We have a rental group that hires out robots by the month to boat builders, foundries and trimming shops. They want a floor-standing six-axis industrial robot arm, delivered with their 3.8 kW, 24,000 rpm milling spindle on it. We'd build 3,000 a year. Hirers take the spindle off and fit their own tools, up to 165 kg, with the centre of mass up to 300 mm ahead of the tool flange and 200 mm off its axis. Reach is 2,655 mm from the base axis to the wrist centre. Speeds are 110 degrees a second on the three big axes, 150 on the next two and 220 at the flange. It has to turn a full circle on its base and come back to a point within 0.3 mm.

These machines get hard use: chips, dust and splashes (IP54), forklifts, a new crew every few weeks. If one runs past the end of its base turn at full speed, only a cheap part may need replacing. The group's workshop wants to change a wrist in half a day and reset the zeros without a measuring rig. Complete with spindle it must stay under 1,350 kg. It stands on their floor plates: eight M20 at (±270, ±217) and (±217, ±270) mm from the middle, and two 12 mm pins at (-243, 243) and (243, -243). The tool flange is ISO 9409-1-125-6-M10. The spindle's foot takes four M8 on 122 x 128 mm. Their controller cabinets supply 400 V drives, and hirers need two air lines and signal sockets out on the arm.

Build cost should stay under 30,000 euros without controller and spindle. We're a foundry and machine shop with our own gear cutting. Long pieces all queue for one portal mill, and the tumbler that takes the edges off sheet parts only holds small ones.

## Design

**Holding 165 kg at the end of the reach**

I start with the worst pose. With a 1,075 mm lower arm leaning 76° forward, a shoulder 312 mm ahead of the base axis, and a forearm of 1,280 mm set 225 mm above the elbow axis, the wrist centre reaches 312 + 1,075·sin 76° + √(1,280² + 225²) = 2,655 mm. The flange lies 215 mm further on and the load 300 mm beyond that, so the load hangs 2.86 m from the shoulder: 165 · 9.81 · 2.86 = 4.6 kN m. The arm's own weight roughly doubles that.

A cycloidal reducer of the RV-500N class is rated at 4.9 kN m, so the shoulder (J2) needs help. A counterweight 0.7 m behind it would have to weigh about 860 kg, which breaks the 1,350 kg limit. A gas spring is light, but it loses pressure, and nobody checks that on a hired machine. I take two nested steel springs in a closed cylinder that swings between two ears on the turret. Its rod pulls on a pin 200 mm behind J2. At 76° the springs give 29.3 kN on a lever of 200 mm, or 5.9 kN m. With the load 350 mm ahead, which is more than asked, I estimate 4,760 N m left for J2 and 4,450 N m for the elbow (J3).

One 30 N m motor through 210:1 at 80% gives 30 · 210 · 0.8 = 5.0 kN m, and 4,000 rpm gives 114°/s. The same motor and ratio serve J2 and J3. Its 35 N m brake holds 7.4 kN m at the joint, so the arm stays up when the power goes.

J1 only has to accelerate. The load alone carries ½ · 165 · 3.17² · 1.92² = 3.1 kJ at full speed, and I estimate 6.2 kJ for everything that turns. The same motor drives it through a 20:100 gear pair and a hollow 35.6:1 reducer, 178:1 in all. That gives 135°/s and 4.3 kN m against the reducer's rated 3.1 kN m. Three equal big motors and three equal small ones keep the cost and the rental firm's spares down.

**Three drives through one forearm**

The wrist motors could sit in the wrist. Three motors of 12.5 kg moved some 1.16 m outward would add 37.5 · 9.81 · 1.16 = 430 N m at J3, nearly all the 450 N m it has left, and would put their cables among the chips. So they stand behind the forearm and drive three nested shafts. No wiring runs inside the wrist then.

The load's lever about J4 and J5 is √(515² + 200²) = 552 mm, or 894 N m; with the weight of the parts beyond J5 I estimate 920. Both get RV-100C class reducers rated at 980 N m. J4 runs at 123:1 and J5 at 147:1, so 12 N m motors give 1.2 and 1.4 kN m at 80%, and 195 and 163°/s. J6 needs 165 · 9.81 · 0.2 = 324 N m and has 600 N m, at 85:1 and up to 282°/s. The J5 and J6 drives turn the corner through bevel gears, bought from stock and bored to order because that is cheaper than cutting our own.

For the half-day wrist change, the two inner shafts end in splines with loose sleeves. The wrist comes off forward after its sixteen M10 screws are out, and no gear mesh is disturbed. Inside it, a cartridge carries both short shafts with their bearings and gears, and a ring under its collar is faced to set the bevel mesh.

**Iron or aluminium**

At 3,000 a year, welded frames would mean a welding shop that we don't have. We have a foundry, so the big pieces are sand castings. The base doesn't move, and takes plain cast iron for its price. The turret and lower arm see shocks and the balancer's pull, so they are ductile iron. The lower arm is a cored box with 11 mm walls, bolted to one side of each reducer. That leaves the other side free for the motors and its outer face free for the cables. It is the longest piece, and goes to the portal mill.

The elbow housing, forearm and wrist body are aluminium A356. Iron would weigh about 2.6 times as much, and J3 has no room for that. The compact tilting housing at the end is ductile iron again. The forearm is about 68 mm in outside radius and 57 inside at its thin end, where the load gives 1.58 kN m / 125 cm³ = 13 MPa, against about 60 MPa in fatigue, so stiffness and casting set its walls. They thicken to 24 mm at the root, which feeds the casting as it freezes. Steel screws bear on washers there. The J5 reducer's twelve M8 hold by friction: 12 · 19 kN · 0.15 · 0.109 m = 3.7 kN m against a peak of 2.45.

Our own gears are 16MnCr5, hobbed, case-hardened and ground. Guards and brackets are laser-cut mild steel, bent where needed. The connector panel and cable tray are too big for the tumbler; their edges are broken separately. Reducers, motors, bearings and seals are bought.

**A full circle, and a stop at the end of it**

A fixed block can't stop a full circle, because block and nose take up part of the turn themselves. So a nose under the turret swings an alloy steel pawl on the base 20° to either side, and the pawl lands on one of two cups 2° past the range. The cups are mild steel, 40 mm across, with a wall that thickens from 2.8 to 4 mm. In an overrun the cup folds and takes the energy. I estimate 7.0 kJ for it, against 6.2 with the motor cut off. A new cup is one turned part and one M8 screw.

**Cables through the middle**

Power and signals enter at two sockets on a panel at the back of the base, beside the batteries that keep the encoders' counts. They rise in two bundles through a tube of 90 mm bore on the J1 axis. One serves the motors of J1 and J2; the other loops up beside the shoulder, runs along the lower arm under clamps and a cover, and branches behind the elbow. Two air lines and three signal sockets end on a plate at the elbow. Between its clamps the second bundle is 1,090 mm long, so half a turn is 165° a metre if it spreads evenly. If all of it fell in the 340 mm over the axis it would be 530°, and the signal cables bear 500. They run greased in loose sleeves so that the twist can spread.

**Putting it together and keeping it going**

Base, cable tube, stop and J1 reducer go first, then the turret, J2 reducer, lower arm and J2 motor, whose brake then holds the arm. The balancer is closed under a press and pinned in. The elbow, forearm and wrist are built on the bench. Every joint has a pair of 6 mm reamed holes, and a two-pin gauge dropped into both sets its zero. Each grease room has an inlet and an outlet plug. Threads in the base's sides take fork pockets.

**Check against the brief**

- Reach: met, 2,655 mm.
- Load of 165 kg: to be tested. By my estimates every axis stays within its rating, but J2 uses 4,760 of 4,900 N m with the load at 350 mm, and J4 and J5 use 920 of 980. That leaves little for castings that come out heavy. J2 also counts on 81.5 GPa in the springs; at hot-coiled steel's usual 78.5 it holds 4,980, or about 4,950 with the load 300 mm ahead and 200 mm off the axis, so they must be stiffened before release.
- Speeds: the motors' 4,000 rpm allows 114°/s or more on the big axes, 163 or more on J4 and J5, and 282 on J6. To be tested with the full load in J2's worst pose, where its 5.5 kW motor must briefly give 4.76 · 1.92 / 0.8 = 11 kW. At 3,850 rpm its back-EMF is about 387 V of the drive's 400, so J2 and J3 need a faster winding unless the maker's torque curve shows otherwise.
- Full circle: met by the drive and the stop, at ±180°; to be tested for the cables' twist, with a longer bundle over the axis if they fail. Not met for steady work with the spindle on, because its conduit bends too tightly near both ends.
- 0.3 mm: to be tested. That is 0.39 arc minutes at J1, against which the lost motion of its reducer and gears must be worked out.
- Mass: met, 1,190 kg with spindle.
- IP54: to be tested.
- Overrun that costs only a cheap part: to be tested; the cup's folding force is an estimate, and the drive must cut the motor before the cup folds.
- Wrist change in half a day: to be tested. Zeros without a rig: met by the gauge holes.
- Floor plate, tool flange, spindle foot, 400 V, air and signals: met.
- 30,000 euros: not costed. Two motor sizes, the iron base, stock bevel gears and sheet brackets serve it.

Some weak spots stay open. Near the ends of J1, J4 and J6 the spindle's conduit flexes at an estimated 42 to 65 mm radius, where 99 suits steady duty, so those poses aren't for every cycle with the spindle on. At J1 that spoils the full circle, so before the arm is released with its spindle, the conduit needs loops at all three axes that never bend tighter than 99 mm. The model's are lengthened to 1,380, 940 and 1,210 mm, but not yet to that radius. Air for the spindle's tool release isn't piped; it needs a hose from the elbow. One wrist shaft's bearings last an estimated 7,400 h at full rated load; the group must say whether that is enough. The harness needs a twist test, and the large castings need a trial pour.

design.py (build123d, millimetres) builds the pieces and their assembly, and ends with product, the parts list, where each made piece names the folder of its shop programs. Its other words: bodies: what moves as one, the first standing still; joins: how the copies of a body hold; joints: a tree, each at 0 in the pose drawn; stops: copies that meet at the end of a range; loops: pins that close a linkage; couples: gears, screws, belts and cables; followers: pushed along until they touch; springs: their two ends; order: each copy with the way it comes from, and how far; show: about six seconds of the product at work; stands: false if it is held, hung or bolted down; mounted: what a wall, door or bench holds; pushed: stays until it is moved on; yearly: how many are made in a year; spec: the ratings, loads, sizes and flows of such a product; drives: what moves each axis; tools: tool points with their payload; harnesses: wires and cables with their ends, holds and runs, cut to length. Part 1 of 5:

FILE: design.py
"""Six-axis industrial robot arm, 165 kg payload and 2655 reach, with a milling spindle on its flange."""

import math
from collections import namedtuple
from functools import cache

from build123d import *


# A machined feature is cut from its "way" ("+X": the tool comes from +X) at a "level" along that axis.
# Places across an axis are (y, z) for X, (x, z) for Y and (x, y) for Z; a third number rounds a corner.
Holes = namedtuple("Holes", "name way level places d depth thread sink ream wide broken", defaults=(0, 0, False, 0, False))  # wide: of a sink that isn't the screw head's
Mouths = namedtuple("Mouths", "name way level places d")  # the broken edges of round openings
Seat = namedtuple("Seat", "name way level at r cored height")  # a bore with a floor and a lead-in chamfer
Land = namedtuple("Land", "name way level at r cored height")  # a faced ring
Pad = namedtuple("Pad", "name way level low high height")  # a faced rectangle
Motor = namedtuple("Motor", "side flange corner length cap cap_r spigot circle screw shaft collar reach key rotor washer socket")
Reducer = namedtuple("Reducer", "rim flange pilot back nose end hub start out bore mouth case_seal hub_seal")
Gear = namedtuple("Gear", "module teeth start end profile key")
Bevel = namedtuple("Bevel", "module teeth mate face front back hub bore key")
Strip = namedtuple("Strip", "path thick width holes")  # holes: (leg, along it, across, d)
Key = namedtuple("Key", "width length proud height")


def polar(r, angle, at=(0, 0)):
    return at[0] + r * math.cos(math.radians(angle)), at[1] + r * math.sin(math.radians(angle))


def ring(r, count, first=0, at=(0, 0), omit=()):
    return [polar(r, first + 360 * k / count, at) for k in range(count) if k not in omit]


def rect(u0, v0, u1, v1, r=0):
    return [(u0, v0, r), (u1, v0, r), (u1, v1, r), (u0, v1, r)]


def grid(us, vs):
    return [(u, v) for u in us for v in vs]


PITCH = {4: 0.7, 5: 0.8, 6: 1, 8: 1.25, 10: 1.5, 12: 1.75, 16: 2, 27: 2}  # M27 is the fine thread
CLEAR = {4: 4.5, 5: 5.5, 6: 6.6, 8: 9, 10: 11, 12: 13.5, 16: 17.5, 20: 24}
HEAD = {4: 7, 5: 8.5, 6: 10, 8: 13, 10: 16, 12: 18, 16: 24}
COUNTERBORE = {6.6: 11, 9: 15, 11: 18, 13.5: 20, 17.5: 26, 24: 40}
WASHER = {8: (8.4, 16, 1.6), 10: (10.5, 20, 2), 12: (13, 24, 2.5)}  # ISO 7089, 300 HV
DOWEL = (8, 20)  # ISO 2338; half of it stands in each piece


def tapped(name, way, level, places, d, thread):
    """Tapped holes, drilled three pitches deeper than the thread."""
    return Holes(name, way, level, places, d, thread + 3 * PITCH[d], thread)


def cleared(name, way, level, places, d, depth, sink=0):
    return Holes(name, way, level, places, CLEAR[d], depth, sink=sink)


def broken(holes):
    """Holes that stay open to the hand: their mouths are countersunk."""
    return holes._replace(broken=True)


def dowel_holes(way, level, *places):
    return Holes("dowel holes", way, level, places, DOWEL[0], DOWEL[1] / 2 + 1, ream=True)


def gauge_hole(way, level, at):
    """One of a pair across a joint: a two-pin gauge drops into both at the axis's zero, for mastering"""
    return Holes("gauge hole", way, level, [at], 6, 6, ream=True)


def stepped(outside, inside=(), lead=0.5):
    """A turned outline from runs (d, from, to) outside and inside; every outer corner has a chamfer."""
    corners = [(d / 2, z) for d, *ends in outside for z in ends]
    corners += [(d / 2, z) for d, *ends in inside for z in ends][::-1] or [(0, corners[-1][1]), (0, corners[0][1])]
    profile = []
    for a, b, c in zip(corners[-1:] + corners, corners, corners[1:] + corners[:1]):
        size = min(lead, 0.4 * math.dist(a, b), 0.4 * math.dist(b, c))
        if b[0] and size > 0.3 and (b[0] - a[0]) * (c[1] - b[1]) > (b[1] - a[1]) * (c[0] - b[0]):
            profile += [tuple(b[k] + size * (p[k] - b[k]) / math.dist(p, b) for k in (0, 1)) for p in (a, c)]
        else:
            profile.append(b)
    return profile


# ---- Axes and pose. The arm points along -y; +x is its left.
SHOULDER = (-312, 670)  # J2 ahead of J1 and over the floor
ARM_LENGTH = 1075
ELBOW_OFFSET = 225
FOREARM_LENGTH = 1280
FLANGE_REACH = 215
SWING, LEAN = 6, 35  # J1 against the base; J2 back from upright; the forearm is level
CENTRE = (0, 0)
HEAD_AXIS = (0, ARM_LENGTH)  # J3 on the lower arm
ELBOW_AXIS = (-ELBOW_OFFSET, 0)  # J3 on the elbow housing, whose z is the forearm's axis

STOCK = 3  # on the machined faces of castings
SKIM, RUN_OUT = 2, 0.5  # on the seats of screw heads; the casting lies lower beside a faced ring, so that the cut leaves no step
LEAD = 0.8  # lead-in of bored seats
BREAK, RIM_BREAK = 0.4, 0.8  # chamfers where a hand meets a cut edge: on holes and sheet, and round the machined faces of castings
PAD_CORNER = 25
TIGHT, SNUG, PLAY, EASY = 0.03, 0.012, 0.04, 0.14  # on the shaft: press fit, k5 seat of a bearing or keyed gear, close and easy spigot
SHRUNK = {35: 34.97, 55: 54.96}  # ground bores of the large wheels, which go on a k5 seat at 180 C
PRESSED = {17: 17, 35: 34.99}  # ground bores of the gears that are pressed on it cold and in line
RING_GRIP, END_PLAY, FLOAT = 0.011, 0.2, 0.5  # under size round a pressed outer ring; at a thrust bearing; for the forearm's growth when warm
CORD, GROOVE = 3, (4, 2.3)  # O-rings and their grooves

# ---- Servo motors with brake and encoder, and cycloidal reducers
MAIN_MOTOR = Motor(174, 18, 50, 215, 45, 72, 114.3, 200, 12, 35, 18, 79, Key(10, 50, 3, 8), 98, (8.4, 44, 5), 40)
WRIST_MOTOR = Motor(130, 14, 40, 195, 43, 48, 110, 145, 8, 24, 15, 50, Key(8, 28, 3, 7), 66, (8.4, 29, 4), 23)
CENTRE_THREAD = (8, 19)  # in each motor shaft, for the screw that draws the gear against the collar
J1_REDUCER = Reducer(225, 36, 186, 52, 225, 36, 168, -52, 50, 67, 67, 193.5, 161.5)
J2_REDUCER = Reducer(192, 26, 163, 64, 192, 26, 150, -64, 68, 30, 30, 167.5, 66.5)
J3_REDUCER = Reducer(170, 26, 141, 64, 170, 26, 130, -64, 73, 30, 30, 145.5, 66.5)
J4_REDUCER = Reducer(120, 58, 90, 5, 120, 58, 99, 6, 66, 36, 31 - RING_GRIP / 2, 96.5, 66.5)
J5_REDUCER = Reducer(118, 28, 92, 4, 105, 58, J4_REDUCER.hub, 6, 66, 30, 20, 96.5, 66.5)
J6_REDUCER = Reducer(102, 15, 72, 0, 96, 48, 76, 3, 53, 20, 25, 0, 31.5)
REDUCTION = {"J1": 35.61, "J2": 210.2, "J3": 210.2, "J4": 36.75, "J5": 36.75, "J6": 31}
RACE, REGISTER = 7, 0.1  # section of the reducers' angular-contact main bearings; play of their spigots


def faced(r, level, way=1, stock=STOCK):
    """The rim of a round face, cast with a chamfer that is deeper than its stock; way: the side that it looks to."""
    return [(r, level - way * RIM_BREAK), (r - stock - RIM_BREAK, level + way * stock)][::way]


def motor_screws(motor, at):
    return ring(motor.circle / 2, 4, 45, at)


def groups(first, rows, at=CENTRE):
    """Three groups of screws, one between each two cranks of a reducer."""
    return [polar(r, first + 120 * k + a, at) for k in range(3) for r, angles in rows for a in angles]


J1_CASE_SCREWS = ring(207, 24, 7.5, omit=(5, 6, 9, 10, 11, 14, 15, 16, 17, 18, 19))
J1_HUB_SCREWS, J1_HUB_SINK, J1_DRAIN = ring(140, 15), 13, (-153, 0)  # through the carrier, from above
J2_CASE_SCREWS = ring(179, 20, 9)
J2_GROUP, J2_ROWS = 60, ((130, (-19.5, -6.5, 6.5, 19.5)), (98, (-9, 9)))
J2_HUB_SCREWS = groups(J2_GROUP, J2_ROWS)
J3_CASE_SCREWS = ring(157, 16, 11.25)
J3_GROUP, J3_ROWS = 10, ((113, (-18, -6, 6, 18)), (88, (-8, 8)))
J3_HUB_SCREWS = groups(J3_GROUP, J3_ROWS)
FOREARM_SCREWS, FOREARM_DOWEL = ring(115, 12, 15), (115, 0)
J4_CASE_SCREWS, J4_CASE_DOWEL = ring(110, 12, 15), (110, 0)
J4_HUB_SCREWS, J4_HUB_DOWEL = ring(89, 16, 11.25), (-89, 0)
J5_CASE_SCREWS, J5_CASE_DOWEL = ring(109, 16, 11.25, omit=(10, 11, 12, 13)), (-109, 0)  # on washers, at 19 kN each: they slip at 3770 N m
J5_HUB_SCREWS, J5_HUB_DOWEL = ring(89, 18, omit=(4, 5)), (0, 89)  # on a dry face, outside the O-ring: they slip at 8100 N m
J6_CASE_SCREWS = [polar(91, s * a) for s in (1, -1) for a in (18, 56, 124, 146)] + [(-182, 32), (-182, -32)]
J6_DOWELS = [(90, 0), (-120, 44)]
J6_HUB_SCREWS = ring(50, 12, 15)
TOOL_SCREWS, TOOL_DOWEL, TOOL_RECESS = ring(62.5, 6, 30), (62.5, 0), 80  # ISO 9409-1-125-6-M10, recess H7


def around(at, places):
    return [(at[0] + u, at[1] + v) for u, v in places]


# ---- Harness: the grey sleeve, its clamps, and the spindle's conduit
SLEEVE, CONDUIT, BUNDLE = 39, 29, 20
CLAMP_SPAN, AIR_BARB = 92, 28
CLAMP_FEET = (-CLAMP_SPAN / 2, CLAMP_SPAN / 2)
BASE_HOLD, BASE_SPAN, LINER = (56, 39), 112, (44, 2)  # the base's clamp takes two bundles side by side; every clamp's rubber lining overlaps its edges
BASE_FEET = (-BASE_SPAN / 2, BASE_SPAN / 2)
HOLDER_RISE, HOLDER_STUD = 30, 9  # rise: from a conduit holder's seat to the conduit's middle

# ---- Base
FOOT, FOOT_THICK = 305, 38
BLOCK_TOP, BASE_TOP, BASE_CEILING = 165, 239, 200
J1_FACE = 282  # the turret's underside
J1_FLOOR = J1_FACE - J1_REDUCER.out
PANEL_FACE, PANEL_MIDDLE, TUNNEL_FLOOR, TUNNEL_TOP = 466, 112, 28, 205
BASE_DRUM = [(0, 20), (291, 20), (285, 178, 14), (232, 190, 16), *faced(228, BASE_TOP), (0, BASE_TOP + STOCK)]
BASE_ROOM = [(0, -10), (268, -10), (263, 158, 16), (205, 168, 12), (200, BASE_CEILING - STOCK, 12), (0, BASE_CEILING - STOCK)]
FRONT_BLOCK, BLOCK_WALL = 148, 18  # half its width; the blocks are cored out from below
ANCHOR_SINK = 3
ANCHORS = grid((-270, 270), (-217, 217)) + grid((-217, 217), (-270, 270))
BASE_LUGS = grid((-268, 268), (-148, 148))
BASE_CLAMP, BASE_DOWELS = 280, [(-243, 243), (243, -243)]  # the floor plate's pins set the robot back in its place
J1_OUTLET = ("-X", -232, (0, 212))
BUFFER_HEIGHT, BUFFER_HOLE = 15, tapped("buffer stud", "+Z", 0, [CENTRE], 10, 18)
# J1's stop: a nose on the turret swings a pawl to one of two mild steel cups, 2 degrees past each end of a whole turn.
# An overrun folds the cup, whose wall thickens as the pawl's leverage falls, so that the arm is braked evenly; the cup is then renewed
PAWL_PIVOT, PAWL_SEAT, PAWL_THICK, PAWL_HALF, PAWL_SWING = (0, 432), 251, 24.5, 20, 20
PAWL_PIN, PAWL_PIN_SUNK, PAWL_LENGTH = (20, 25), 35, 169
PAWL = [(-PAWL_HALF, -PAWL_LENGTH, 3), (PAWL_HALF, -PAWL_LENGTH, 3), (PAWL_HALF, PAWL_HALF, PAWL_HALF), (-PAWL_HALF, PAWL_HALF, PAWL_HALF)]
PAWL_CUTS = [Holes("pivot hole", "+Z", PAWL_THICK, [CENTRE], PAWL_PIN[0] + 0.5, PAWL_THICK + 1)]
STOP_NOSE = [(-9, -320, 4), (9, -320, 4), (38, -245), (-38, -245)]
CUP, CUP_WALLS, CUP_LENGTH, CUP_END = 40, (2.8, 4), 82, 10  # walls: at the mouth and at the floor
CUP_ROOM = [(0, CUP_LENGTH - CUP_END), (CUP / 2 - CUP_WALLS[1], CUP_LENGTH - CUP_END), (CUP / 2 - CUP_WALLS[0], BREAK), (CUP / 2 - CUP_WALLS[0] + BREAK, 0)]
CUP_TOUCH, CUP_LEAN = 92, 12  # where its rim meets the pawl; it stands square to the pawl half-way through its stroke
PAWL_CHEEK, CHEEK_WIDTH, BRIDGE_TOP = 50, 64, 238
CHEEK_HOLE = cleared("crush cup screw", "+Z", 0, [CENTRE], 8, PAWL_CHEEK + 1)  # the screw backs out of it as the cup folds
BRIDGE = rect(-200, 340, 200, 450, 12)  # carries the cheeks and the pivot on the tunnel's walls
GASKET, GASKET_GAP = 2, 1.7  # under the connector panel, free and squeezed
PANEL_SCREWS = grid((-187, -62, 62, 187), (-91, 91)) + grid((-187, 187), (0,))
PANEL_SOCKETS, PANEL_WINDOW = [(-95, -35), (-95, 40)], (112, 36)
SOCKET_SCREWS = grid((-65, 65), (-16, 16))  # size 24B bulkhead housing
BATTERY_BOX, BATTERY_SCREWS = (95, 0), grid((-50, 50), (-60, 60))
EARTH_STUD, LOCK_WASHER, AIR_INLETS = (0, -55), (6.4, 11, 0.7), [(0, 5), (0, 50)]
TUBE, TUBE_BORE, TUBE_ENDS = 100, 90, (196, 402)
BASE_CUTS = [
    Pad("floor face", "-Z", 0, (-FOOT - 20, -FOOT - 20), (FOOT + 20, FOOT + 20), STOCK),
    Pad("panel face", "+Y", PANEL_FACE, (-220, -8), (220, 232), STOCK),
    Land("top of the neck", "+Z", BASE_TOP, CENTRE, 234, 160, STOCK),
    Seat("J1 carrier seat", "+Z", J1_FLOOR, CENTRE, J1_REDUCER.hub, 40, BASE_TOP - J1_FLOOR),
    Seat("cable tube bore", "+Z", BASE_CEILING - 5, CENTRE, TUBE / 2, TUBE / 2 - STOCK, J1_FLOOR - BASE_CEILING + 5),
    broken(tapped("accessory holes", "+Z", BLOCK_TOP, BASE_LUGS, 8, 22)),
    broken(cleared("anchor holes", "+Z", FOOT_THICK, ANCHORS, 20, FOOT_THICK + 1, ANCHOR_SINK)),
    Mouths("anchor bores", "+Z", FOOT_THICK - ANCHOR_SINK, ANCHORS, CLEAR[20]),
    Holes("locating holes", "-Z", 0, BASE_DOWELS, 12, 20, ream=True),
    tapped("J1 carrier screws", "+Z", J1_FLOOR, J1_HUB_SCREWS, 16, 40),
    Holes("grease drain", "+Z", J1_FLOOR, [J1_DRAIN], 6.8, J1_FLOOR - J1_OUTLET[2][1] + 3),
    tapped("grease outlet", *J1_OUTLET[:2], J1_OUTLET[2:], 8, 12)._replace(depth=J1_DRAIN[0] - J1_OUTLET[1]),
    Land("pawl seat", "+Z", PAWL_SEAT, PAWL_PIVOT, 30, 0, STOCK),
    tapped("pawl screw", "+Z", PAWL_SEAT, [PAWL_PIVOT], 16, PAWL_PIN_SUNK + 26)._replace(sink=PAWL_PIN_SUNK, wide=PAWL_PIN[0]),
    tapped("driver holes", "+Z", TUNNEL_TOP, grid(BASE_FEET, (BASE_CLAMP,)), 16, 24),
    gauge_hole("-X", J1_OUTLET[1], (0, BASE_TOP - 9)),
    *[broken(tapped("fork pocket holes", way, level, grid((-160, 160), (85, 138)), 12, 30)) for way, level in (("+X", FOOT - 3), ("-X", 3 - FOOT))],
    tapped("panel screws", "+Y", PANEL_FACE, around((0, PANEL_MIDDLE), PANEL_SCREWS), 6, 14),
    tapped("clamp screws", "-Z", 0, grid(BASE_FEET, (BASE_CLAMP,)), 6, TUNNEL_FLOOR + 3),
]

# ---- Turret
DECK, DECK_UNDER, DECK_R = 396, 378, 295
J2_FACE, J2_MOTOR_FACE, SHROUD = 72, -20, -128
J1_MODULE, J1_TEETH = 3, (20, 100)
J1_MOTOR_ANGLE, J1_MOTOR_FACE = 150, 430
J1_MOTOR_AT = polar(J1_MODULE * sum(J1_TEETH) / 2, J1_MOTOR_ANGLE)
SKIRT = [(0, J1_FACE - STOCK), (262, J1_FACE - STOCK, 4), (266, 312, 20), (DECK_R - 3, 368, 4), (DECK_R, 372, 4), (DECK_R, DECK, 7), (0, DECK)]
J1_RECESS = J1_REDUCER.rim + 4
SKIRT_ROOM = [(0, 270), (183, 270), (183, 304), (191, 310, 4), (190, DECK_UNDER, 14), (0, DECK_UNDER)]
HEAD_ROOM = [(0, DECK - 3), (12, DECK - 3), (15, DECK), (15, 450), (0, 450)]  # over each J1 screw; its cone stays as the counterbore's chamfer
SKIRT_POCKETS = (*range(-135, -74, 15), *range(-17, 210, 15))
COLLAR_POCKETS = (-68, -54)
CHEEK = [(0, SHROUD), (196, SHROUD, 8), (205, 30, 100), *faced(205, J2_FACE), (0, J2_FACE + STOCK)]
CHEEK_SHROUD = [(0, -140), (181, -140), (174, J2_MOTOR_FACE + 2, 16), (128, J2_MOTOR_FACE + 2), (122, J2_MOTOR_FACE - STOCK), (0, J2_MOTOR_FACE - STOCK)]
CHEEK_RIB = (370, 60)  # feeds the motor's pad from the rim as they freeze
CHEEK_ROOM = [(0, 3), (167, 3, 4), (167, 44), (160, 50), (160, 90), (0, 90)]
PEDESTAL = [(-478, 570), (-335, 400, 200), (-262, 330), (-200, 330), (-200, 385), (-78, 385), (-128, 640)]
PEDESTAL_ROOM = [(-272, 404, 14), (-106, 404, 14), (-136, 570, 14), (-205, 492, 80), (-330, 462, 14)]  # the thick front wall feeds the cheek as it freezes
TRUNNION, BALANCER_X, EAR_GAP, EAR_THICK = (395, 670), 160, 156, 24
EAR = [(20, 372, 5), (330, 372, 14), (372, 560, 200), (484, 650, 62), (420, 752, 62), (20, 596, 14)]
EAR_FACES = (BALANCER_X - EAR_GAP - EAR_THICK - 4, BALANCER_X + EAR_GAP + EAR_THICK + 4)
EAR_OUTSIDE = BALANCER_X + EAR_GAP + EAR_THICK
TRUNNION_FACE, THRUST_WASHER = 152, (45.5, 72, 2)  # the balancer swings between two bronze washers on machined bosses
THRUST_FACES = [BALANCER_X + s * (TRUNNION_FACE + THRUST_WASHER[2] + 0.25) for s in (-1, 1)]
EAR_HOLES, EAR_HOLDER = [(175, 530), (229, 530)], (70, 436)
SADDLES, SADDLE_SEAT = ((214, 452, 520), (296, 478, 578)), 150  # ribs that tie the ears to each other and to the deck: place, and height at the middle and the ends
EAR_GUSSET = [(222, 385), (330, 385), (330, 516), (306, 516, 10), (222, 404)]  # behind the guard
GUARD_SCREWS = grid((EAR_OUTSIDE - EAR_THICK / 2,), (440, 495))
PIN, PIN_HEAD, PIN_SCREWS = 45, 82, ring(32, 4, 45)
PIN_BUSH, PIN_SEAL, SEAL_ROOM = 20, (PIN, 52, 4), 4.5  # each pivot is greased through its hardened pin, and sealed
STOP_X, STOP_R = 36, 258
J2_RANGE = (-60, 76)  # forward from upright
LUG_ANGLES = (48, -34)  # the lower arm's stop faces, forward from its length
STOP_ANGLES = (LUG_ANGLES[0] + J2_RANGE[1] + 2, LUG_ANGLES[1] + J2_RANGE[0] - 2)
RIM_ANGLES, RIM_HOLE = (34, 51, 68, 102), broken(tapped("limit switch holes", "+Z", 0, [CENTRE], 6, 9))  # round the cheek, forward from upright
TURRET_CLAMP, CLAMP_TURN, DECK_HOLDER = (225, -62), 55, (-228, -58)
J1_GREASE, J2_GREASE = [(110, 95), (-135, -45)], around(SHOULDER, [(0, 145), (0, -145)])
DRAINS = [(180, 268), (290, 130), (290, 268), (125, 280)]  # in the cradle's floor
SEAL = (TUBE, 125, 12)  # lip seal on the cable tube
TURRET_CUTS = [
    Land("J1 case face", "-Z", J1_FACE, CENTRE, J1_RECESS, 176, STOCK),
    Mouths("rim of the J1 case face", "-Z", J1_FACE - STOCK, [CENTRE], 2 * J1_RECESS),
    Seat("J1 case pilot", "-Z", J1_FACE + 28, CENTRE, J1_REDUCER.pilot, J1_REDUCER.pilot - STOCK, 28),
    Land("J1 motor face", "+Z", J1_MOTOR_FACE, J1_MOTOR_AT, 124, 36, STOCK),
    Seat("J1 motor pilot", "+Z", J1_MOTOR_FACE - 6, J1_MOTOR_AT, MAIN_MOTOR.spigot / 2, 38, 6),
    Seat("lip seal seat", "-Z", DECK_UNDER + SEAL[2], CENTRE, SEAL[1] / 2, 53, SEAL[2]),
    Land("J2 case face", "+X", J2_FACE, SHOULDER, 208, 156, STOCK),
    Seat("J2 case pilot", "+X", J2_FACE - 28, SHOULDER, J2_REDUCER.pilot, J2_REDUCER.pilot - STOCK, 28),
    Land("J2 motor face", "-X", J2_MOTOR_FACE, SHOULDER, 130, 50, STOCK),
    Seat("J2 motor pilot", "-X", J2_MOTOR_FACE + 25, SHOULDER, MAIN_MOTOR.spigot / 2, 54, 25),
    *[Land("trunnion face", way, level, TRUNNION, 54, 0, STOCK) for way, level in zip(("-X", "+X"), EAR_FACES)],
    *[Land("thrust face", way, level, TRUNNION, 37, 0, STOCK) for way, level in zip(("+X", "-X"), THRUST_FACES)],
    Seat("trunnion bore", "-X", EAR_FACES[0] + 34, TRUNNION, PIN / 2, PIN / 2 - STOCK, 34),
    Seat("trunnion bore", "+X", EAR_FACES[1] - 34, TRUNNION, PIN / 2, PIN / 2 - STOCK, 34),
    tapped("J1 grease ports", "+Z", DECK, J1_GREASE, 8, 21),
    tapped("J2 grease ports", "-X", J2_MOTOR_FACE + 2, J2_GREASE, 8, 24),
    cleared("J1 case screws", "+Z", DECK, J1_CASE_SCREWS, 16, DECK - J1_FACE + 1, 44),
    tapped("J1 motor screws", "+Z", J1_MOTOR_FACE, motor_screws(MAIN_MOTOR, J1_MOTOR_AT), 12, 22),
    tapped("J2 case screws", "+X", J2_FACE, around(SHOULDER, J2_CASE_SCREWS), 12, 26),
    tapped("J2 motor screws", "-X", J2_MOTOR_FACE, motor_screws(MAIN_MOTOR, SHOULDER), 12, 27),
    *[tapped("trunnion screws", way, level, around(TRUNNION, PIN_SCREWS), 6, 14) for way, level in zip(("-X", "+X"), EAR_FACES)],
    tapped("clamp screws", "+Z", DECK, [polar(u, CLAMP_TURN, TURRET_CLAMP) for u in CLAMP_FEET], 6, 14),
    broken(cleared("drain holes", "+Z", DECK, DRAINS, 8, 25)),
    tapped("holder stud", "+Z", DECK, [DECK_HOLDER], 8, 15),
    broken(tapped("accessory holes", "+X", EAR_OUTSIDE, EAR_HOLES, 8, EAR_THICK + 3)),
    broken(tapped("accessory holes", "-X", 2 * BALANCER_X - EAR_OUTSIDE, EAR_HOLES, 8, EAR_THICK + 3)),
    tapped("ear holder stud", "+X", EAR_OUTSIDE, [EAR_HOLDER], 8, 15),
    tapped("guard screws", "-Y", EAR[0][0], GUARD_SCREWS, 8, 16),
    tapped("accessory holes", "-Y", -265, grid((-12, 12), (299,)), 8, 14),
    gauge_hole("-X", -264, (0, 296)),
    gauge_hole("-Y", SHOULDER[0] - 205, (50, SHOULDER[1])),
]

# ---- Lower arm: J2 is its x axis, z runs to J3
ARM_FACE, HUB_FACE, HEAD_FACE, ARM_WALL = 268, 272, 276, 11
HUB_SIDE, HUB_R, HEAD_R = J2_FACE + J2_REDUCER.flange + 2, 192, 170
J3_FACE, J3_MOTOR_FACE = 150, 58
HEAD_SIDE = J3_FACE + J3_REDUCER.flange + 2
HUB_FLOOR, HEAD_FLOOR = J2_FACE + J2_REDUCER.out, J3_FACE + J3_REDUCER.out
HUB_GRIP, HEAD_GRIP, HUB_DISH = 34, 24, 204
# Sections: z, inner face, front at the inner face, front at the outer face, rear
ARM_ROWS = [(10, 104, -187, -180, 180), (140, 70, -178, -168, 158), (290, 44, -160, -140, 124), (440, 52, -162, -118, 121),
            (600, 88, -172, -112, 121), (750, 137, -182, -112, 122), (890, 143, -176, -116, 124), (1050, 184, -140, -125, 130)]
CRANK, CRANK_R, EYE_WIDTH = (200, 0), 50, 52  # the balancer's pin
PIN_FIT = 205  # both cheeks are bored in line up to here
ARM_CLAMPS, COVER_AT, COVER_LENGTH, COVER_FEET = [(ARM_FACE, 345), (HEAD_FACE + 1, 880)], 585, 190, 72
COVER_SCREWS = grid((-COVER_FEET, COVER_FEET), (COVER_AT - 75, COVER_AT + 75))
REAR_PAD, REAR_PAD_AT = 131, (ARM_FACE - 36, 737)
POSTS, POST_SEAT = [(-84, 466), (-84, 945)], 300
POST_FACES = list(zip((POST_SEAT - 2, POST_SEAT), POSTS))  # the lower boss takes the gate, and is faced
J3_RANGE, J3_STOP_X, J3_STOP_R = (-70, 170), 166, 245
HORN_ANGLES = (128, -140)  # the faces that J3's buffers meet, forward from the arm's length
TOOLING_HOLES = [(HUB_FLOOR, HUB_DISH, ring(120, 3, omit=(0,))), (HEAD_FLOOR, HEAD_FACE, ring(105, 3, 70, HEAD_AXIS, omit=(0,)))]  # they locate and hold it in both set-ups
ARM_CUTS = [
    Seat("J2 carrier seat", "-X", HUB_FLOOR, CENTRE, J2_REDUCER.hub, 46, 10),
    Seat("J3 carrier seat", "-X", HEAD_FLOOR, HEAD_AXIS, J3_REDUCER.hub, 46, 10),
    Land("pin face", "+X", HUB_FACE + 2, CRANK, 46, 0, STOCK),
    Land("post face", "+X", *POST_FACES[0], 22, 0, STOCK),
    Seat("pin clearance", "+X", PIN_FIT, CRANK, PIN / 2 + 0.5, PIN / 2 - STOCK, HUB_FACE + 2 - PIN_FIT),
    Seat("pin bore", "-X", PIN_FIT + 1, CRANK, PIN / 2, PIN / 2 - STOCK, PIN_FIT + 1 - HUB_SIDE),
    tapped("J2 grease port", "+X", HUB_FLOOR + 44, [CENTRE], 8, 36),
    tapped("J3 grease port", "+X", HEAD_FLOOR + 44, [HEAD_AXIS], 8, 36),
    *[broken(Holes("tooling holes", "+X", face, places, 12, face - floor, ream=True)) for floor, face, places in TOOLING_HOLES],
    gauge_hole("-Y", -HUB_R - 2, (HUB_SIDE + 16, 0)),
    gauge_hole("+Y", HEAD_R, (HEAD_SIDE + 10, ARM_LENGTH)),
    broken(tapped("accessory holes", "+X", ARM_FACE, grid((-110, -60), (225,)) + grid((-76, 76), (400, 428, 856, 884)), 6, 16)),
    broken(tapped("accessory holes", "+X", HUB_FACE, [polar(178, angle) for angle in (168, 182, 196)], 6, 12)),
    cleared("J2 carrier screws", "+X", HUB_FLOOR + HUB_GRIP + 2, J2_HUB_SCREWS, 16, HUB_GRIP + 3, 2),
    cleared("J3 carrier screws", "+X", HEAD_FLOOR + HEAD_GRIP + 2, around(HEAD_AXIS, J3_HUB_SCREWS), 12, HEAD_GRIP + 3, 2),
    tapped("cover screws", "+X", ARM_FACE, COVER_SCREWS, 6, 16),
    *[tapped("clamp screws", "+X", level, grid(CLAMP_FEET, (z,)), 6, 14) for level, z in ARM_CLAMPS],
    tapped("keeper screws", "+X", HUB_FACE + 2, around(CRANK, PIN_SCREWS), 6, 14),
    *[tapped("post screw", "+X", level, [at], 10, 18) for level, at in POST_FACES],
]

# ---- Balancer: the trunnions lie on its x axis, z points along the rod
CASE_R, CASE_BORE, CASE_BACK, CASE_MOUTH = 146, 126, -160, 335
CASE_OUTSIDE = [(0, CASE_BACK), (CASE_R, CASE_BACK, 48), *faced(CASE_R, CASE_MOUTH), (0, CASE_MOUTH + STOCK)]
CASE_INSIDE = [(0, CASE_BACK + 18), (CASE_BORE + 4, CASE_BACK + 18, 30), (CASE_BORE + 4, 270, 20), (113, 295, 10), (113, 350), (0, 350)]
COVER_PILOT, COVER_THICK, BALANCER_SCREWS = 116, 24, ring(131, 10, 0)
ROD, ROD_THREAD, ROD_ENDS, ROD_RELIEF, BUSH = 40, (27, PITCH[27]), (33, 29), (24, 7), 50
ROD_GROUND = ROD - EASY  # leaves room for its chrome, and for the front bush to close as the guide tube is pressed in
EYE_R, EYE_NECK = 40, 90
EYE = [(-EYE_NECK, -23, 3), (-46, -23, 20), (-22, -EYE_R, 36), (EYE_R, -EYE_R, EYE_R), (EYE_R, EYE_R, EYE_R), (-22, EYE_R, 36), (-46, 23, 20), (-EYE_NECK, 23, 3)]
EYE_CUTS = [Seat("bush seat", "+Z", -EYE_WIDTH / 2 - 1, CENTRE, BUSH / 2, 0, EYE_WIDTH + 1),
            *[Seat("seal seat", way, s * (EYE_WIDTH / 2 - SEAL_ROOM), CENTRE, PIN_SEAL[1] / 2, BUSH / 2, SEAL_ROOM) for way, s in (("+Z", 1), ("-Z", -1))],
            tapped("rod thread", "-X", -EYE_NECK, [CENTRE], ROD_THREAD[0], 40)]
PISTON_HOME, PISTON_THICK, PISTON_HUB = -114, 16, 24  # home: the springs' seat with the lower arm upright
SPRINGS = {"Outer": (228, 23, 7.5, 0), "Inner": (174, 18, 10, 8)}  # outside diameter, wire, active coils, its step on the piston
# Soft and long, so that their pull follows the arm's weight: 16.3 kN upright, 29.3 kN at 76 degrees, where 39 mm are left before they are solid.
# They are shot-peened and preset, and their ends are ground. The maker coils them hot and hardens them after
SPRING_FREE, SPRING_PILOT, SPRING_WIRE = 665, 135, "54SiCr6, 1700 MPa"
GUIDE, GUIDE_ENDS, ROD_BUSH = 56, (-190, 44), 40  # a tube in the cover carries the rod in two bushes, against the springs' tilt
ROD_HOME = TRUNNION[0] - SHOULDER[0] - CRANK[0]
CRANK_AT = polar(CRANK[0], -LEAN, SHOULDER)
ROD_OUT = math.dist(CRANK_AT, TRUNNION) - ROD_HOME
ROD_LENGTH = ROD_HOME - EYE_NECK - PISTON_HOME - PISTON_HUB
SPRING_FITTED = CASE_MOUTH - 6 - PISTON_HOME - ROD_OUT
BUSH_FLOOR = TRUNNION_FACE - SEAL_ROOM - PIN_BUSH
CASE_CUTS = [
    *[Land("trunnion boss", way, s * TRUNNION_FACE, CENTRE, 50, 0, STOCK) for way, s in (("+X", 1), ("-X", -1))],
    *[Seat("bush seat", way, s * BUSH_FLOOR, CENTRE, BUSH / 2, 0, SEAL_ROOM + PIN_BUSH) for way, s in (("+X", 1), ("-X", -1))],
    *[Seat("seal seat", way, s * (TRUNNION_FACE - SEAL_ROOM), CENTRE, PIN_SEAL[1] / 2, BUSH / 2, SEAL_ROOM) for way, s in (("+X", 1), ("-X", -1))],
    tapped("cover screws", "+Z", CASE_MOUTH, BALANCER_SCREWS, 12, 24),
    broken(tapped("jack screw", "-Z", CASE_BACK, [CENTRE], 12, 22)),  # a vent; a screw in it takes the springs' force while the pins are fitted or drawn
]

# ---- Elbow housing and forearm: z runs along the forearm from J3, y is up
WRIST_MOTOR_FACE, GEARBOX_BACK, GEARBOX_FRONT, BOX_FRONT, J4_FACE = 225, 232, 350, 292, 900
SPUR = 2  # module of the wrist's spur gears
STAGES = {"J4": (23, 77, 225), "J5": (35, 70, 145), "J6": (32, 48, 56)}  # pinion, wheel, the motor's bearing
MOTOR_AT = {axis: polar(SPUR * (a + b) / 2, angle) for axis, (a, b, angle) in STAGES.items()}
ELBOW_BARREL = [(0, J3_MOTOR_FACE - STOCK), (120, J3_MOTOR_FACE - STOCK), (124, J3_MOTOR_FACE + 2), (158, J3_MOTOR_FACE + 2, 14), (180, 110, 30), *faced(180, J3_FACE), (0, J3_FACE + STOCK)]
ELBOW_ROOM = [(0, 81), (145, 81, 4), (145, 122), (138, 128), (138, 170), (0, 170)]
ELBOW_BOX = [(-20, BOX_FRONT), (-326, BOX_FRONT, 24), (-350, -30, 20), (-290, -30, 20), (-44, 40, 24), (-36, 232), (-20, 240)]
ELBOW_BAY = [(0, GEARBOX_BACK), (-146, GEARBOX_BACK, 8), (-146, 274, 10), (-310, 274, 14), (-336, -60), (0, -60)]
ELBOW_SIDE = [(0, GEARBOX_BACK), (-228, GEARBOX_BACK, 20), (-322, 140, 60), (-336, -60), (0, -60)]
GEAR_ROOM = [(0, 250), (122, 250, 12), (122, 316, 6), (100, 324), (92, 324), (92, 360), (0, 360)]
GEAR_ROOM_RIB = [(50, -125), (62, -62, 30), (88, -10, 60), (98, 20, 20), (130, 34), (130, -125)]
ELBOW_GUSSETS = [  # from x, to x, outline: they lead the forearm's pull from the top chord into the gear room's side wall
    (66, 118, [(-54, 170), (-32, 234, 26), (4, 234), (4, 248), (-54, 248)]),
    (114, 140, [(-56, 164), (-24, 164), (4, 235, 44), (56, 235), (56, 280), (-56, 280)])]
J3_STOP_ANGLES = (HORN_ANGLES[0] + J3_RANGE[0] - 92, HORN_ANGLES[1] + J3_RANGE[1] - 88)
FOREARM_PILOT, FOREARM_ROOT, FOREARM_FLANGE, FOREARM_R = 95, GEARBOX_FRONT - 9, 24, 140
SERVICE_AT, SERVICE_PLATE = (-14, -228), (196, 146)
SERVICE_SCREWS, SERVICE_SOCKETS = grid((-90, 90), (-55, 55)), [(-42, 24), (42, 24), (42, -34)]
SERVICE_WINDOW, SERVICE_EARS = (48, 35), grid((-35, 35), (-16, 16))  # size 6B bulkhead housing
SIDE_PAD, SIDE_SCREWS, SHELF_SCREWS = 143, grid((25, 100), (292,)), grid((49,), (244, 264))
SHELF_TOP, ELBOW_CLAMP, BRANCH_HOLDER = 78, (198, 188), (-6, 285)
BOX_SIDE, AIR_OUTLETS = -122, grid((-60, -24), (-34,))  # the outlets stand on the socket plate
TAB_SEAT, TAB_SCREWS = -40, grid((104, 124), (-5,))
GUIDES = [(146, 290), (84, 666)]  # seats of the conduit guides: height, place along the forearm
GEARBOX_GREASE, J3_GREASE = [(16, -76), (36, -24)], around(ELBOW_AXIS, [(0, -108), (0, 108)])
ELBOW_CUTS = [
    Land("J3 case face", "+X", J3_FACE, ELBOW_AXIS, 184, 132, STOCK),
    Seat("J3 case pilot", "+X", J3_FACE - 28, ELBOW_AXIS, J3_REDUCER.pilot, J3_REDUCER.pilot - STOCK, 28),
    Pad("J3 motor face", "-X", J3_MOTOR_FACE, (-ELBOW_OFFSET - 100, -100), (-ELBOW_OFFSET + 100, 100), STOCK),
    Seat("J3 motor pilot", "-X", J3_MOTOR_FACE + 25, ELBOW_AXIS, MAIN_MOTOR.spigot / 2, 54, 25),
    Land("forearm face", "+Z", GEARBOX_FRONT, CENTRE, 143, 88, STOCK),
    Land("forearm O-ring step", "+Z", GEARBOX_FRONT - GROOVE[1], CENTRE, FOREARM_PILOT + GROOVE[0], 88, GROOVE[1]),
    Seat("forearm pilot", "+Z", GEARBOX_FRONT - 11, CENTRE, FOREARM_PILOT, FOREARM_PILOT - STOCK, 11 - GROOVE[1]),
    *[Pad(f"{axis} motor face", "-Z", WRIST_MOTOR_FACE, (x - 73, y - 73), (x + 73, y + 73), STOCK) for axis, (x, y) in MOTOR_AT.items()],
    *[Seat(f"{axis} motor pilot", "-Z", WRIST_MOTOR_FACE + 6, at, WRIST_MOTOR.spigot / 2, 39, 6) for axis, at in MOTOR_AT.items()],
    tapped("gearbox grease ports", "-Z", GEARBOX_BACK, GEARBOX_GREASE, 8, 21),
    tapped("J3 grease ports", "-X", J3_MOTOR_FACE - STOCK, J3_GREASE, 8, 29),
    tapped("J3 case screws", "+X", J3_FACE, around(ELBOW_AXIS, J3_CASE_SCREWS), 12, 26),
    tapped("J3 motor screws", "-X", J3_MOTOR_FACE, motor_screws(MAIN_MOTOR, ELBOW_AXIS), 12, 27),
    tapped("forearm screws", "+Z", GEARBOX_FRONT, FOREARM_SCREWS, 12, 40),
    dowel_holes("+Z", GEARBOX_FRONT, FOREARM_DOWEL),
    tapped("wrist motor screws", "-Z", WRIST_MOTOR_FACE, [p for at in MOTOR_AT.values() for p in motor_screws(WRIST_MOTOR, at)], 8, 18),
    tapped("socket plate screws", "+Z", BOX_FRONT, around(SERVICE_AT, SERVICE_SCREWS), 6, 21),
    tapped("bracket screws", "+X", SIDE_PAD, SIDE_SCREWS + SHELF_SCREWS, 6, 13),
    tapped("encoder guard screws", "+Y", TAB_SEAT, TAB_SCREWS, 6, 13),
    tapped("guide stud", "+Y", GUIDES[0][0], [(0, GUIDES[0][1])], 8, 15),
    tapped("guide stud", "-X", -SIDE_PAD, [BRANCH_HOLDER], 8, 12),
    Holes("drain hole", "-Y", -333, [(45, 226)], 20, 22),
    gauge_hole("-Z", -180, (J3_FACE - 14, -ELBOW_OFFSET)),
]
ROOT_BACK, TIP_BACK, BULKHEAD = GEARBOX_FRONT + FOREARM_FLANGE, J4_FACE - 19, J4_FACE - 20  # the flanges' backs; the wall that holds the front seal
FOREARM_OUTSIDE = [(FOREARM_R + STOCK, ROOT_BACK + SKIM), (105, ROOT_BACK + SKIM), (102.5, ROOT_BACK - RUN_OUT), (99, ROOT_BACK - RUN_OUT, 4), (92, 400, 60), (72, 480, 300),
                   (68, 820, 60), (95, TIP_BACK + RUN_OUT, 5), (101.5, TIP_BACK + RUN_OUT), (104, TIP_BACK - SKIM), (J4_REDUCER.rim + 2 + STOCK, TIP_BACK - SKIM)]
FOREARM_INSIDE = [(78, J4_FACE + STOCK), (77, BULKHEAD + STOCK), (36, BULKHEAD + STOCK), (36, BULKHEAD - 13), (75, BULKHEAD - 13, 6), (57, 824, 60), (53, 740, 300), (52, 478, 300), (68, 396, 8), (36, 391)]  # the wall grows from 11 to 24 toward the root, which feeds it as it freezes
FOREARM_SEATS = [Land("seat of the washers", "+Z", ROOT_BACK, CENTRE, FOREARM_R + 5, 102, SKIM), Land("seat of the washers", "-Z", TIP_BACK, CENTRE, J4_REDUCER.rim + 7, 101, SKIM)]
J4_GREASE = ("-X", -J4_REDUCER.rim - 2, (0, TIP_BACK + 8))
FOREARM_CUTS = [
    cleared("forearm screws", "-Z", GEARBOX_FRONT, FOREARM_SCREWS, 12, FOREARM_FLANGE + 1),
    cleared("J4 case screws", "+Z", J4_FACE, J4_CASE_SCREWS, 8, 20),
    dowel_holes("-Z", GEARBOX_FRONT, FOREARM_DOWEL),
    dowel_holes("+Z", J4_FACE, J4_CASE_DOWEL),
    tapped("J4 grease port", *J4_GREASE[:2], J4_GREASE[2:], 8, 12)._replace(depth=44),
    gauge_hole("+Y", J4_REDUCER.rim + 2, (0, J4_FACE - 10)),
    tapped("guide stud", "+Y", GUIDES[1][0], [(0, GUIDES[1][1])], 8, 15),
]

# ---- Wrist: its origin is the wrist centre, J5 is the x axis
WRIST_BACK, WRIST_FLANGE = J4_FACE + J4_REDUCER.out - FOREARM_LENGTH, 22
J5_FACE, J5_RIM, WRIST_SIDE = -44, 34, 102
NECK_ROWS = [(-296, -77, 77, 77, 76), (-255, -72, 76, 70, 65), (-200, -61, 85, 55, 46), (-150, -55, 95, 52, 34), (-95, -50, 96, 51, 26)]  # z, x from, x to, half height, corner
WRIST_OUTLINE = [(-53, -152, 26), (53, -152, 26), (54, -100, 100), (70, -50, 100), (70, 97, 66), (-70, 97, 66), (-70, -50, 100), (-54, -100, 100)]
SIDE_COVER = [(-51, -150, 24), (51, -150, 24), (52, -100, 100), (68, -50, 100), (68, 95, 64), (-68, 95, 64), (-68, -50, 100), (-52, -100, 100)]
SIDE_POCKET = [(-31, -128, 14), (31, -128, 14), (32, -96, 60), (51, -42, 60), (51, 74, 48), (-51, 74, 48), (-51, -42, 60), (-32, -96, 60)]
SIDE_COVER_SCREWS, SIDE_COVER_THICK = [(0, 85), (0, -139), *grid((-42, 42), (-100,)), *grid((-60, 60), (-30, 36))], 6
COVER_SEAM, COVER_SEAM_AT = Key(5, 96, 0, 1), -30  # a shallow groove across the cover
WRIST_GREASE, WRIST_GUIDE = (14, 58), (122, (20, -306))  # the guide's seat: level and place
# The cartridge slides in from behind with both its shafts and their gears. It lies in two seats (d, from, to), and a ring under its collar sets the mesh
CARTRIDGE_SEATS = [(80, WRIST_BACK + 22, -266), (79, -131, -88)]
CARTRIDGE_FLOOR, CARTRIDGE_NOSE = CARTRIDGE_SEATS[0][1], CARTRIDGE_SEATS[1][2]
COLLAR, COLLAR_THICK, BEVEL_SPACER, CARTRIDGE_SCREWS = 108, 8, 6, ring(48, 6)
COLLAR_BACK = CARTRIDGE_FLOOR - BEVEL_SPACER - COLLAR_THICK
CROSS_BEARING = 45
WRIST_CUTS = [
    Land("back of the flange", "-Z", WRIST_BACK - 6, CENTRE, 120, 66, STOCK),
    Seat("J4 carrier seat", "-Z", WRIST_BACK, CENTRE, J4_REDUCER.hub, 30, 6),
    Seat("cartridge collar seat", "-Z", CARTRIDGE_FLOOR, CENTRE, COLLAR / 2 + 2, 34, CARTRIDGE_FLOOR - WRIST_BACK),
    *[Seat(f"{end} cartridge seat", "-Z", far + 2, CENTRE, d / 2, d / 2 - STOCK, far + 2 - near) for end, (d, near, far) in zip(("rear", "front"), CARTRIDGE_SEATS)],
    tapped("cartridge screws", "-Z", CARTRIDGE_FLOOR, CARTRIDGE_SCREWS, 6, 14),
    Land("J5 case face", "-X", J5_FACE, CENTRE, 121, 69, STOCK),
    Seat("J5 case pilot", "-X", J5_FACE + 5, CENTRE, J5_REDUCER.pilot, 76, 5),
    Pad("side cover face", "+X", WRIST_SIDE, (-100, -165), (100, 100), STOCK),
    Seat("cross shaft bearing seat", "+X", CROSS_BEARING, CENTRE, 31, 28, 28),
    Land("seat of the washers", "+Z", WRIST_BACK + WRIST_FLANGE, CENTRE, 116, 78, SKIM),
    dowel_holes("-Z", WRIST_BACK, J4_HUB_DOWEL),
    dowel_holes("-X", J5_FACE, J5_CASE_DOWEL),
    broken(gauge_hole("+Y", 114.7, (0, WRIST_BACK))),
    broken(gauge_hole("+Y", 118.7, (J5_FACE + 12, 0))),
    cleared("J4 carrier screws", "-Z", WRIST_BACK, J4_HUB_SCREWS, 10, WRIST_FLANGE + 1),
    cleared("J5 case screws", "+X", J5_FACE + J5_RIM + SKIM, J5_CASE_SCREWS, 8, J5_RIM + SKIM + 1, SKIM)._replace(wide=22),
    tapped("side cover screws", "+X", WRIST_SIDE, SIDE_COVER_SCREWS, 6, 13),
    tapped("guide stud", "+X", WRIST_GUIDE[0], WRIST_GUIDE[1:], 8, 13),
]
TILT_FLOOR, TILT_WALL, TILT_GRIP, CAP_FACE = J5_FACE - J5_REDUCER.out, 16, 20, -194
J6_FACE, TRAIN_FLOOR, TOOL_FLANGE = 146, 127, 16
TRAIN = (29, 36, 53)  # side pinion, idler and J6 input wheel
IDLER_X = -SPUR * (TRAIN[1] + TRAIN[2]) / 2
SIDE_X = IDLER_X - SPUR * (TRAIN[0] + TRAIN[1]) / 2
LOBE_R, TILT_SKIRT = 52, J5_FACE - J5_REDUCER.flange - 3
SIDE_BEARINGS = (64, 109)  # the side shaft goes in through their seats with its mitre gear on
TILT_CAP = [(0, TILT_SKIRT), (J5_REDUCER.rim, TILT_SKIRT, 3), (J5_REDUCER.rim, TILT_FLOOR, 30), (76, CAP_FACE - STOCK), (0, CAP_FACE - STOCK)]
TILT_BACK = [(-110, J6_FACE + 10), (-110, J6_FACE + 1), (-70, 121), (70, 121), (110, J6_FACE + 1), (110, J6_FACE + 10)]  # clears the neck at 125 degrees

CAP_BORE, CAP_SCREWS, CAP_THICK = 60, ring(70.5, 6), 6
J6_INLET, J6_OUTLET = ("-X", SIDE_X - LOBE_R, (0, 134)), ("-X", -J6_REDUCER.nose, (0, 24))  # grease ports, in the housing and in the reducer's case
TILT_CUTS = [
    Seat("J5 carrier seat", "+X", TILT_FLOOR, CENTRE, J5_REDUCER.hub, 26, 6),
    Land("cap face", "-X", CAP_FACE, CENTRE, 82, 30, STOCK),
    Land("cap O-ring step", "-X", CAP_FACE + GROOVE[1], CENTRE, CAP_BORE + 1 + GROOVE[0], 30, GROOVE[1]),
    Seat("cap pilot", "-X", CAP_FACE + 9, CENTRE, CAP_BORE + 1, CAP_BORE - 2, 9 - GROOVE[1]),
    Pad("J6 case face", "+Z", J6_FACE, (SIDE_X - 65, -112), (112, 112), STOCK),
    Land("idler pin seat", "+Z", TRAIN_FLOOR, (IDLER_X, 0), 16, 0, STOCK),
    Seat("upper side bearing seat", "+Z", SIDE_BEARINGS[1], (SIDE_X, 0), 31, 24.5, TRAIN_FLOOR - SIDE_BEARINGS[1]),
    Seat("lower side bearing seat", "+Z", 54, (SIDE_X, 0), 27.5, 24.5, SIDE_BEARINGS[1] - 54),
    Holes("dowel holes", "+Z", J6_FACE, J6_DOWELS, 8, 10, ream=True),
    Holes("idler pin hole", "+Z", TRAIN_FLOOR, [(IDLER_X, 0)], 12, 16, ream=True),
    cleared("J5 carrier screws", "-X", TILT_FLOOR - TILT_GRIP - SKIM, J5_HUB_SCREWS, 10, TILT_GRIP + SKIM + 1, SKIM),
    dowel_holes("+X", TILT_FLOOR, J5_HUB_DOWEL),
    tapped("J6 grease port", *J6_INLET[:2], J6_INLET[2:], 8, 16),
    gauge_hole("+Y", J5_REDUCER.rim, (TILT_SKIRT - 14, 0)),
    gauge_hole("+X", J6_REDUCER.rim, (0, 128)),
    tapped("cap screws", "-X", CAP_FACE, CAP_SCREWS, 5, 12),
    tapped("J6 case screws", "+Z", J6_FACE, J6_CASE_SCREWS, 8, 13),
]

# ---- Tool: z from the flange's face
SPACER, ADAPTER, ADAPTER_OUTLINE = 20, 22, rect(-72, -78, 72, 78, 5)
SPINDLE_BACK, SPINDLE_SIZE, SPINDLE_AXIS = SPACER + ADAPTER, (50, -113, 141, 118), 64
SPINDLE_SCREWS, SPINDLE_FOOT, SPINDLE_SOCKET = grid((-61, 61), (-64, 64)), 22, (116, 100)  # the socket stands on the side, where its line bears the wrist's whole range
ADAPTER_PILOT, SPINDLE_DOWELS = 63, grid((-35,), (-62, 62))
ADAPTER_CUTS = [
    Seat("pilot bore", "+Z", -1, CENTRE, ADAPTER_PILOT / 2, 0, ADAPTER + 1),
    dowel_holes("+Z", ADAPTER, *SPINDLE_DOWELS),
    cleared("tool screws", "+Z", ADAPTER, TOOL_SCREWS, 10, ADAPTER + 1, 11),
    tapped("spindle screws", "+Z", ADAPTER, SPINDLE_SCREWS, 8, ADAPTER + 3),
    Holes("dowel hole", "+Z", ADAPTER, [TOOL_DOWEL], 10, ADAPTER + 2, ream=True),
]

# ---- Shafts, bearings and gears, each along z in its link's frame
BEARINGS = {"6003": (17, 35, 10), "6203": (17, 40, 12), "6403": (17, 62, 17), "6006": (30, 55, 13), "6007": (35, 62, 14), "6011": (55, 90, 18)}
CLEARANCE = {"6203": " C4", "6007": " C3"}  # one of each is tight on both rings, which takes 0.017 of its play; all other bearings slide on one ring
# DIN 6885: the low form on the hollow shafts, whose walls bear no deeper keyway
SMALL_KEY, MITRE_KEY, WHEEL_KEY, LARGE_KEY = Key(5, 14, 2, 5), Key(5, 22, 2, 5), Key(10, 18, 2.3, 6), Key(10, 28, 2.3, 6)
KEYS = {"Small key": SMALL_KEY, "Mitre key": MITRE_KEY, "Wheel key": WHEEL_KEY, "Large key": LARGE_KEY}
KEY_ROOM = 0.3
J6_WHEEL_AT, J5_WHEEL_AT, J4_WHEEL_AT, WHEEL_FACE = 260, 286, 304, 16
J4_PINION_SUNK, SUPPORT_WASHER = 13, (17.1, 24, 1.5)
J5_BEARING_AT, J4_BEARING_AT, CARRIER_BEARING_AT = 319, 358, J4_FACE + J4_REDUCER.out - BEARINGS["6007"][2]
NEEDLE_BEARING, THRUST_BEARING, SHIM = (17, 23, 12), (17.1, 30, 4), (17.1, 24, 1)  # the shims are picked to set an end play and a mesh
STEADY_BUSH, STEADY_AT = (18, 20, 20), 750  # shortens the J6 shaft's span: it whirls at 10000 rpm, and runs at 2100
J4_SEAL, J5_SEAL, J6_SEAL = (60, 80, 8), (40, 47, 4), (17, 23, 3)  # they part the elbow's grease from the wrist's, and keep the forearm dry
J4_SHAFT_END, J4_SEALS_AT, LAND = 945, (J4_BEARING_AT + 20, BULKHEAD - 1 - J4_SEAL[2]), 0.06  # land: ground off the drawn stock under a seal or bush
BORE_CLIPS = {90: (93.5, 1.2, 5), 62: (65, 2, 5.5), 40: (42.5, 1.75, 3.9)}  # behind the floating 6011, in the cartridge's nose and in two wheels: groove diameter, thickness, breadth
WHEEL_GROOVES = {  # DIN 472: the circlip behind the bearing in each wheel keeps the next shaft in when the forearm points up
    name: (BORE_CLIPS[size][0], back - width, back) for name, size, width, back in (("J4 wheel", 62, 2.15, J5_BEARING_AT), ("J5 wheel", 40, 1.85, J5_WHEEL_AT))}
J5_WHEEL_BACK, J5_HUB_END = J5_WHEEL_AT - 6, J5_BEARING_AT - 3.5  # a boss takes the groove; the hub ends short of the other circlip's lugs
BORE_GROOVE = (BORE_CLIPS[90][0], J4_BEARING_AT - FLOAT - BORE_CLIPS[90][1] - 0.15, J4_BEARING_AT - FLOAT)
CIRCLIPS = {17: (16.2, 1, 2.3), 35: (33, 1.5, 3.9)}  # DIN 471: groove diameter, thickness, breadth; the groove is 0.1 wider
TRAIN_AT = (130, 143)
MITRE = Bevel(2.5, 20, 20, 10, 20, 45, 34, 17, MITRE_KEY)
J5_BEVEL_PINION = Bevel(3, 24, 48, 20, 55.5, 95, 48, 35, LARGE_KEY)
J5_BEVEL_WHEEL = Bevel(3, 48, 24, 20, 30.5, 52, 54, 35, LARGE_KEY)
NECK_BEARINGS = (-202, -J5_BEVEL_PINION.back - BEARINGS["6007"][2])
NOSE_GROOVE = (BORE_CLIPS[62][0], END_PLAY / 2 - J5_BEVEL_PINION.back, END_PLAY / 2 - J5_BEVEL_PINION.back + BORE_CLIPS[62][1] + 0.15)
SIDE_PINION_END, MITRE_NOSE, MITRE_MIDDLE = J6_FACE - THRUST_BEARING[2] - END_PLAY, MITRE.front - 3, MITRE.front + 13
D17, D30, D35, D55 = (d + SNUG for d in (17, 30, 35, 55))
RACEWAY, SLIDING = 16.995, 34.985  # h5 under the needles; g6 in the bearing that comes off with the J4 reducer
# The wrist bolts on as a unit: two loose sleeves couple its short shafts to the forearm's long ones.
# Their splines are 20 degree involutes; by the shaft's size: teeth, length, the hob's run-out
SPLINE_MODULE, SPLINE_PLAY, SPLINE_DEPTH, SPLINES = 0.8, 0.05, 1.2, {35: (41, 16, 9), 17: (19, 14, 8)}
S35, S17 = (round(SPLINE_MODULE * (teeth + 2), 1) for teeth, *_ in SPLINES.values())
J5_SHAFT_END, J6_SHAFT_END = 993, 1020
BEVEL_SHAFT, MITRE_SHAFT_BACK = (-228, -MITRE.back - THRUST_BEARING[2] - END_PLAY / 2), -258
REAR_THRUST = BEVEL_SHAFT[0] - END_PLAY / 2 - THRUST_BEARING[2]
SPLINED = {"J5 shaft": (35, J5_SHAFT_END, -1), "J5 bevel shaft": (35, BEVEL_SHAFT[0], 1), "J6 shaft": (17, J6_SHAFT_END, -1), "J6 mitre shaft": (17, MITRE_SHAFT_BACK, 1)}  # size, end, way inward
SHOULDERS = {name: end + s * sum(SPLINES[size][1:]) for name, (size, end, s) in SPLINED.items()}
SLEEVES = {  # size, bore, outside diameter, ends: each floats between the shoulders of its two shafts
    f"{axis} spline sleeve": (size, bore, outside, SHOULDERS[f"{axis} shaft"] - FOREARM_LENGTH + FLOAT, SHOULDERS[f"{axis} {kind} shaft"] - FLOAT)
    for axis, kind, size, bore, outside in (("J5", "bevel", 35, 32, 45), ("J6", "mitre", 17, 15, 25))}
J5_SEAL_AT, J6_SEAL_AT = J4_SHAFT_END - J5_SEAL[2] - 1, J5_SHAFT_END - J6_SEAL[2] - 0.5
NEEDLES_AT = (BEVEL_SHAFT[0] + 0.5, BEVEL_SHAFT[1] - 0.5 - NEEDLE_BEARING[2])
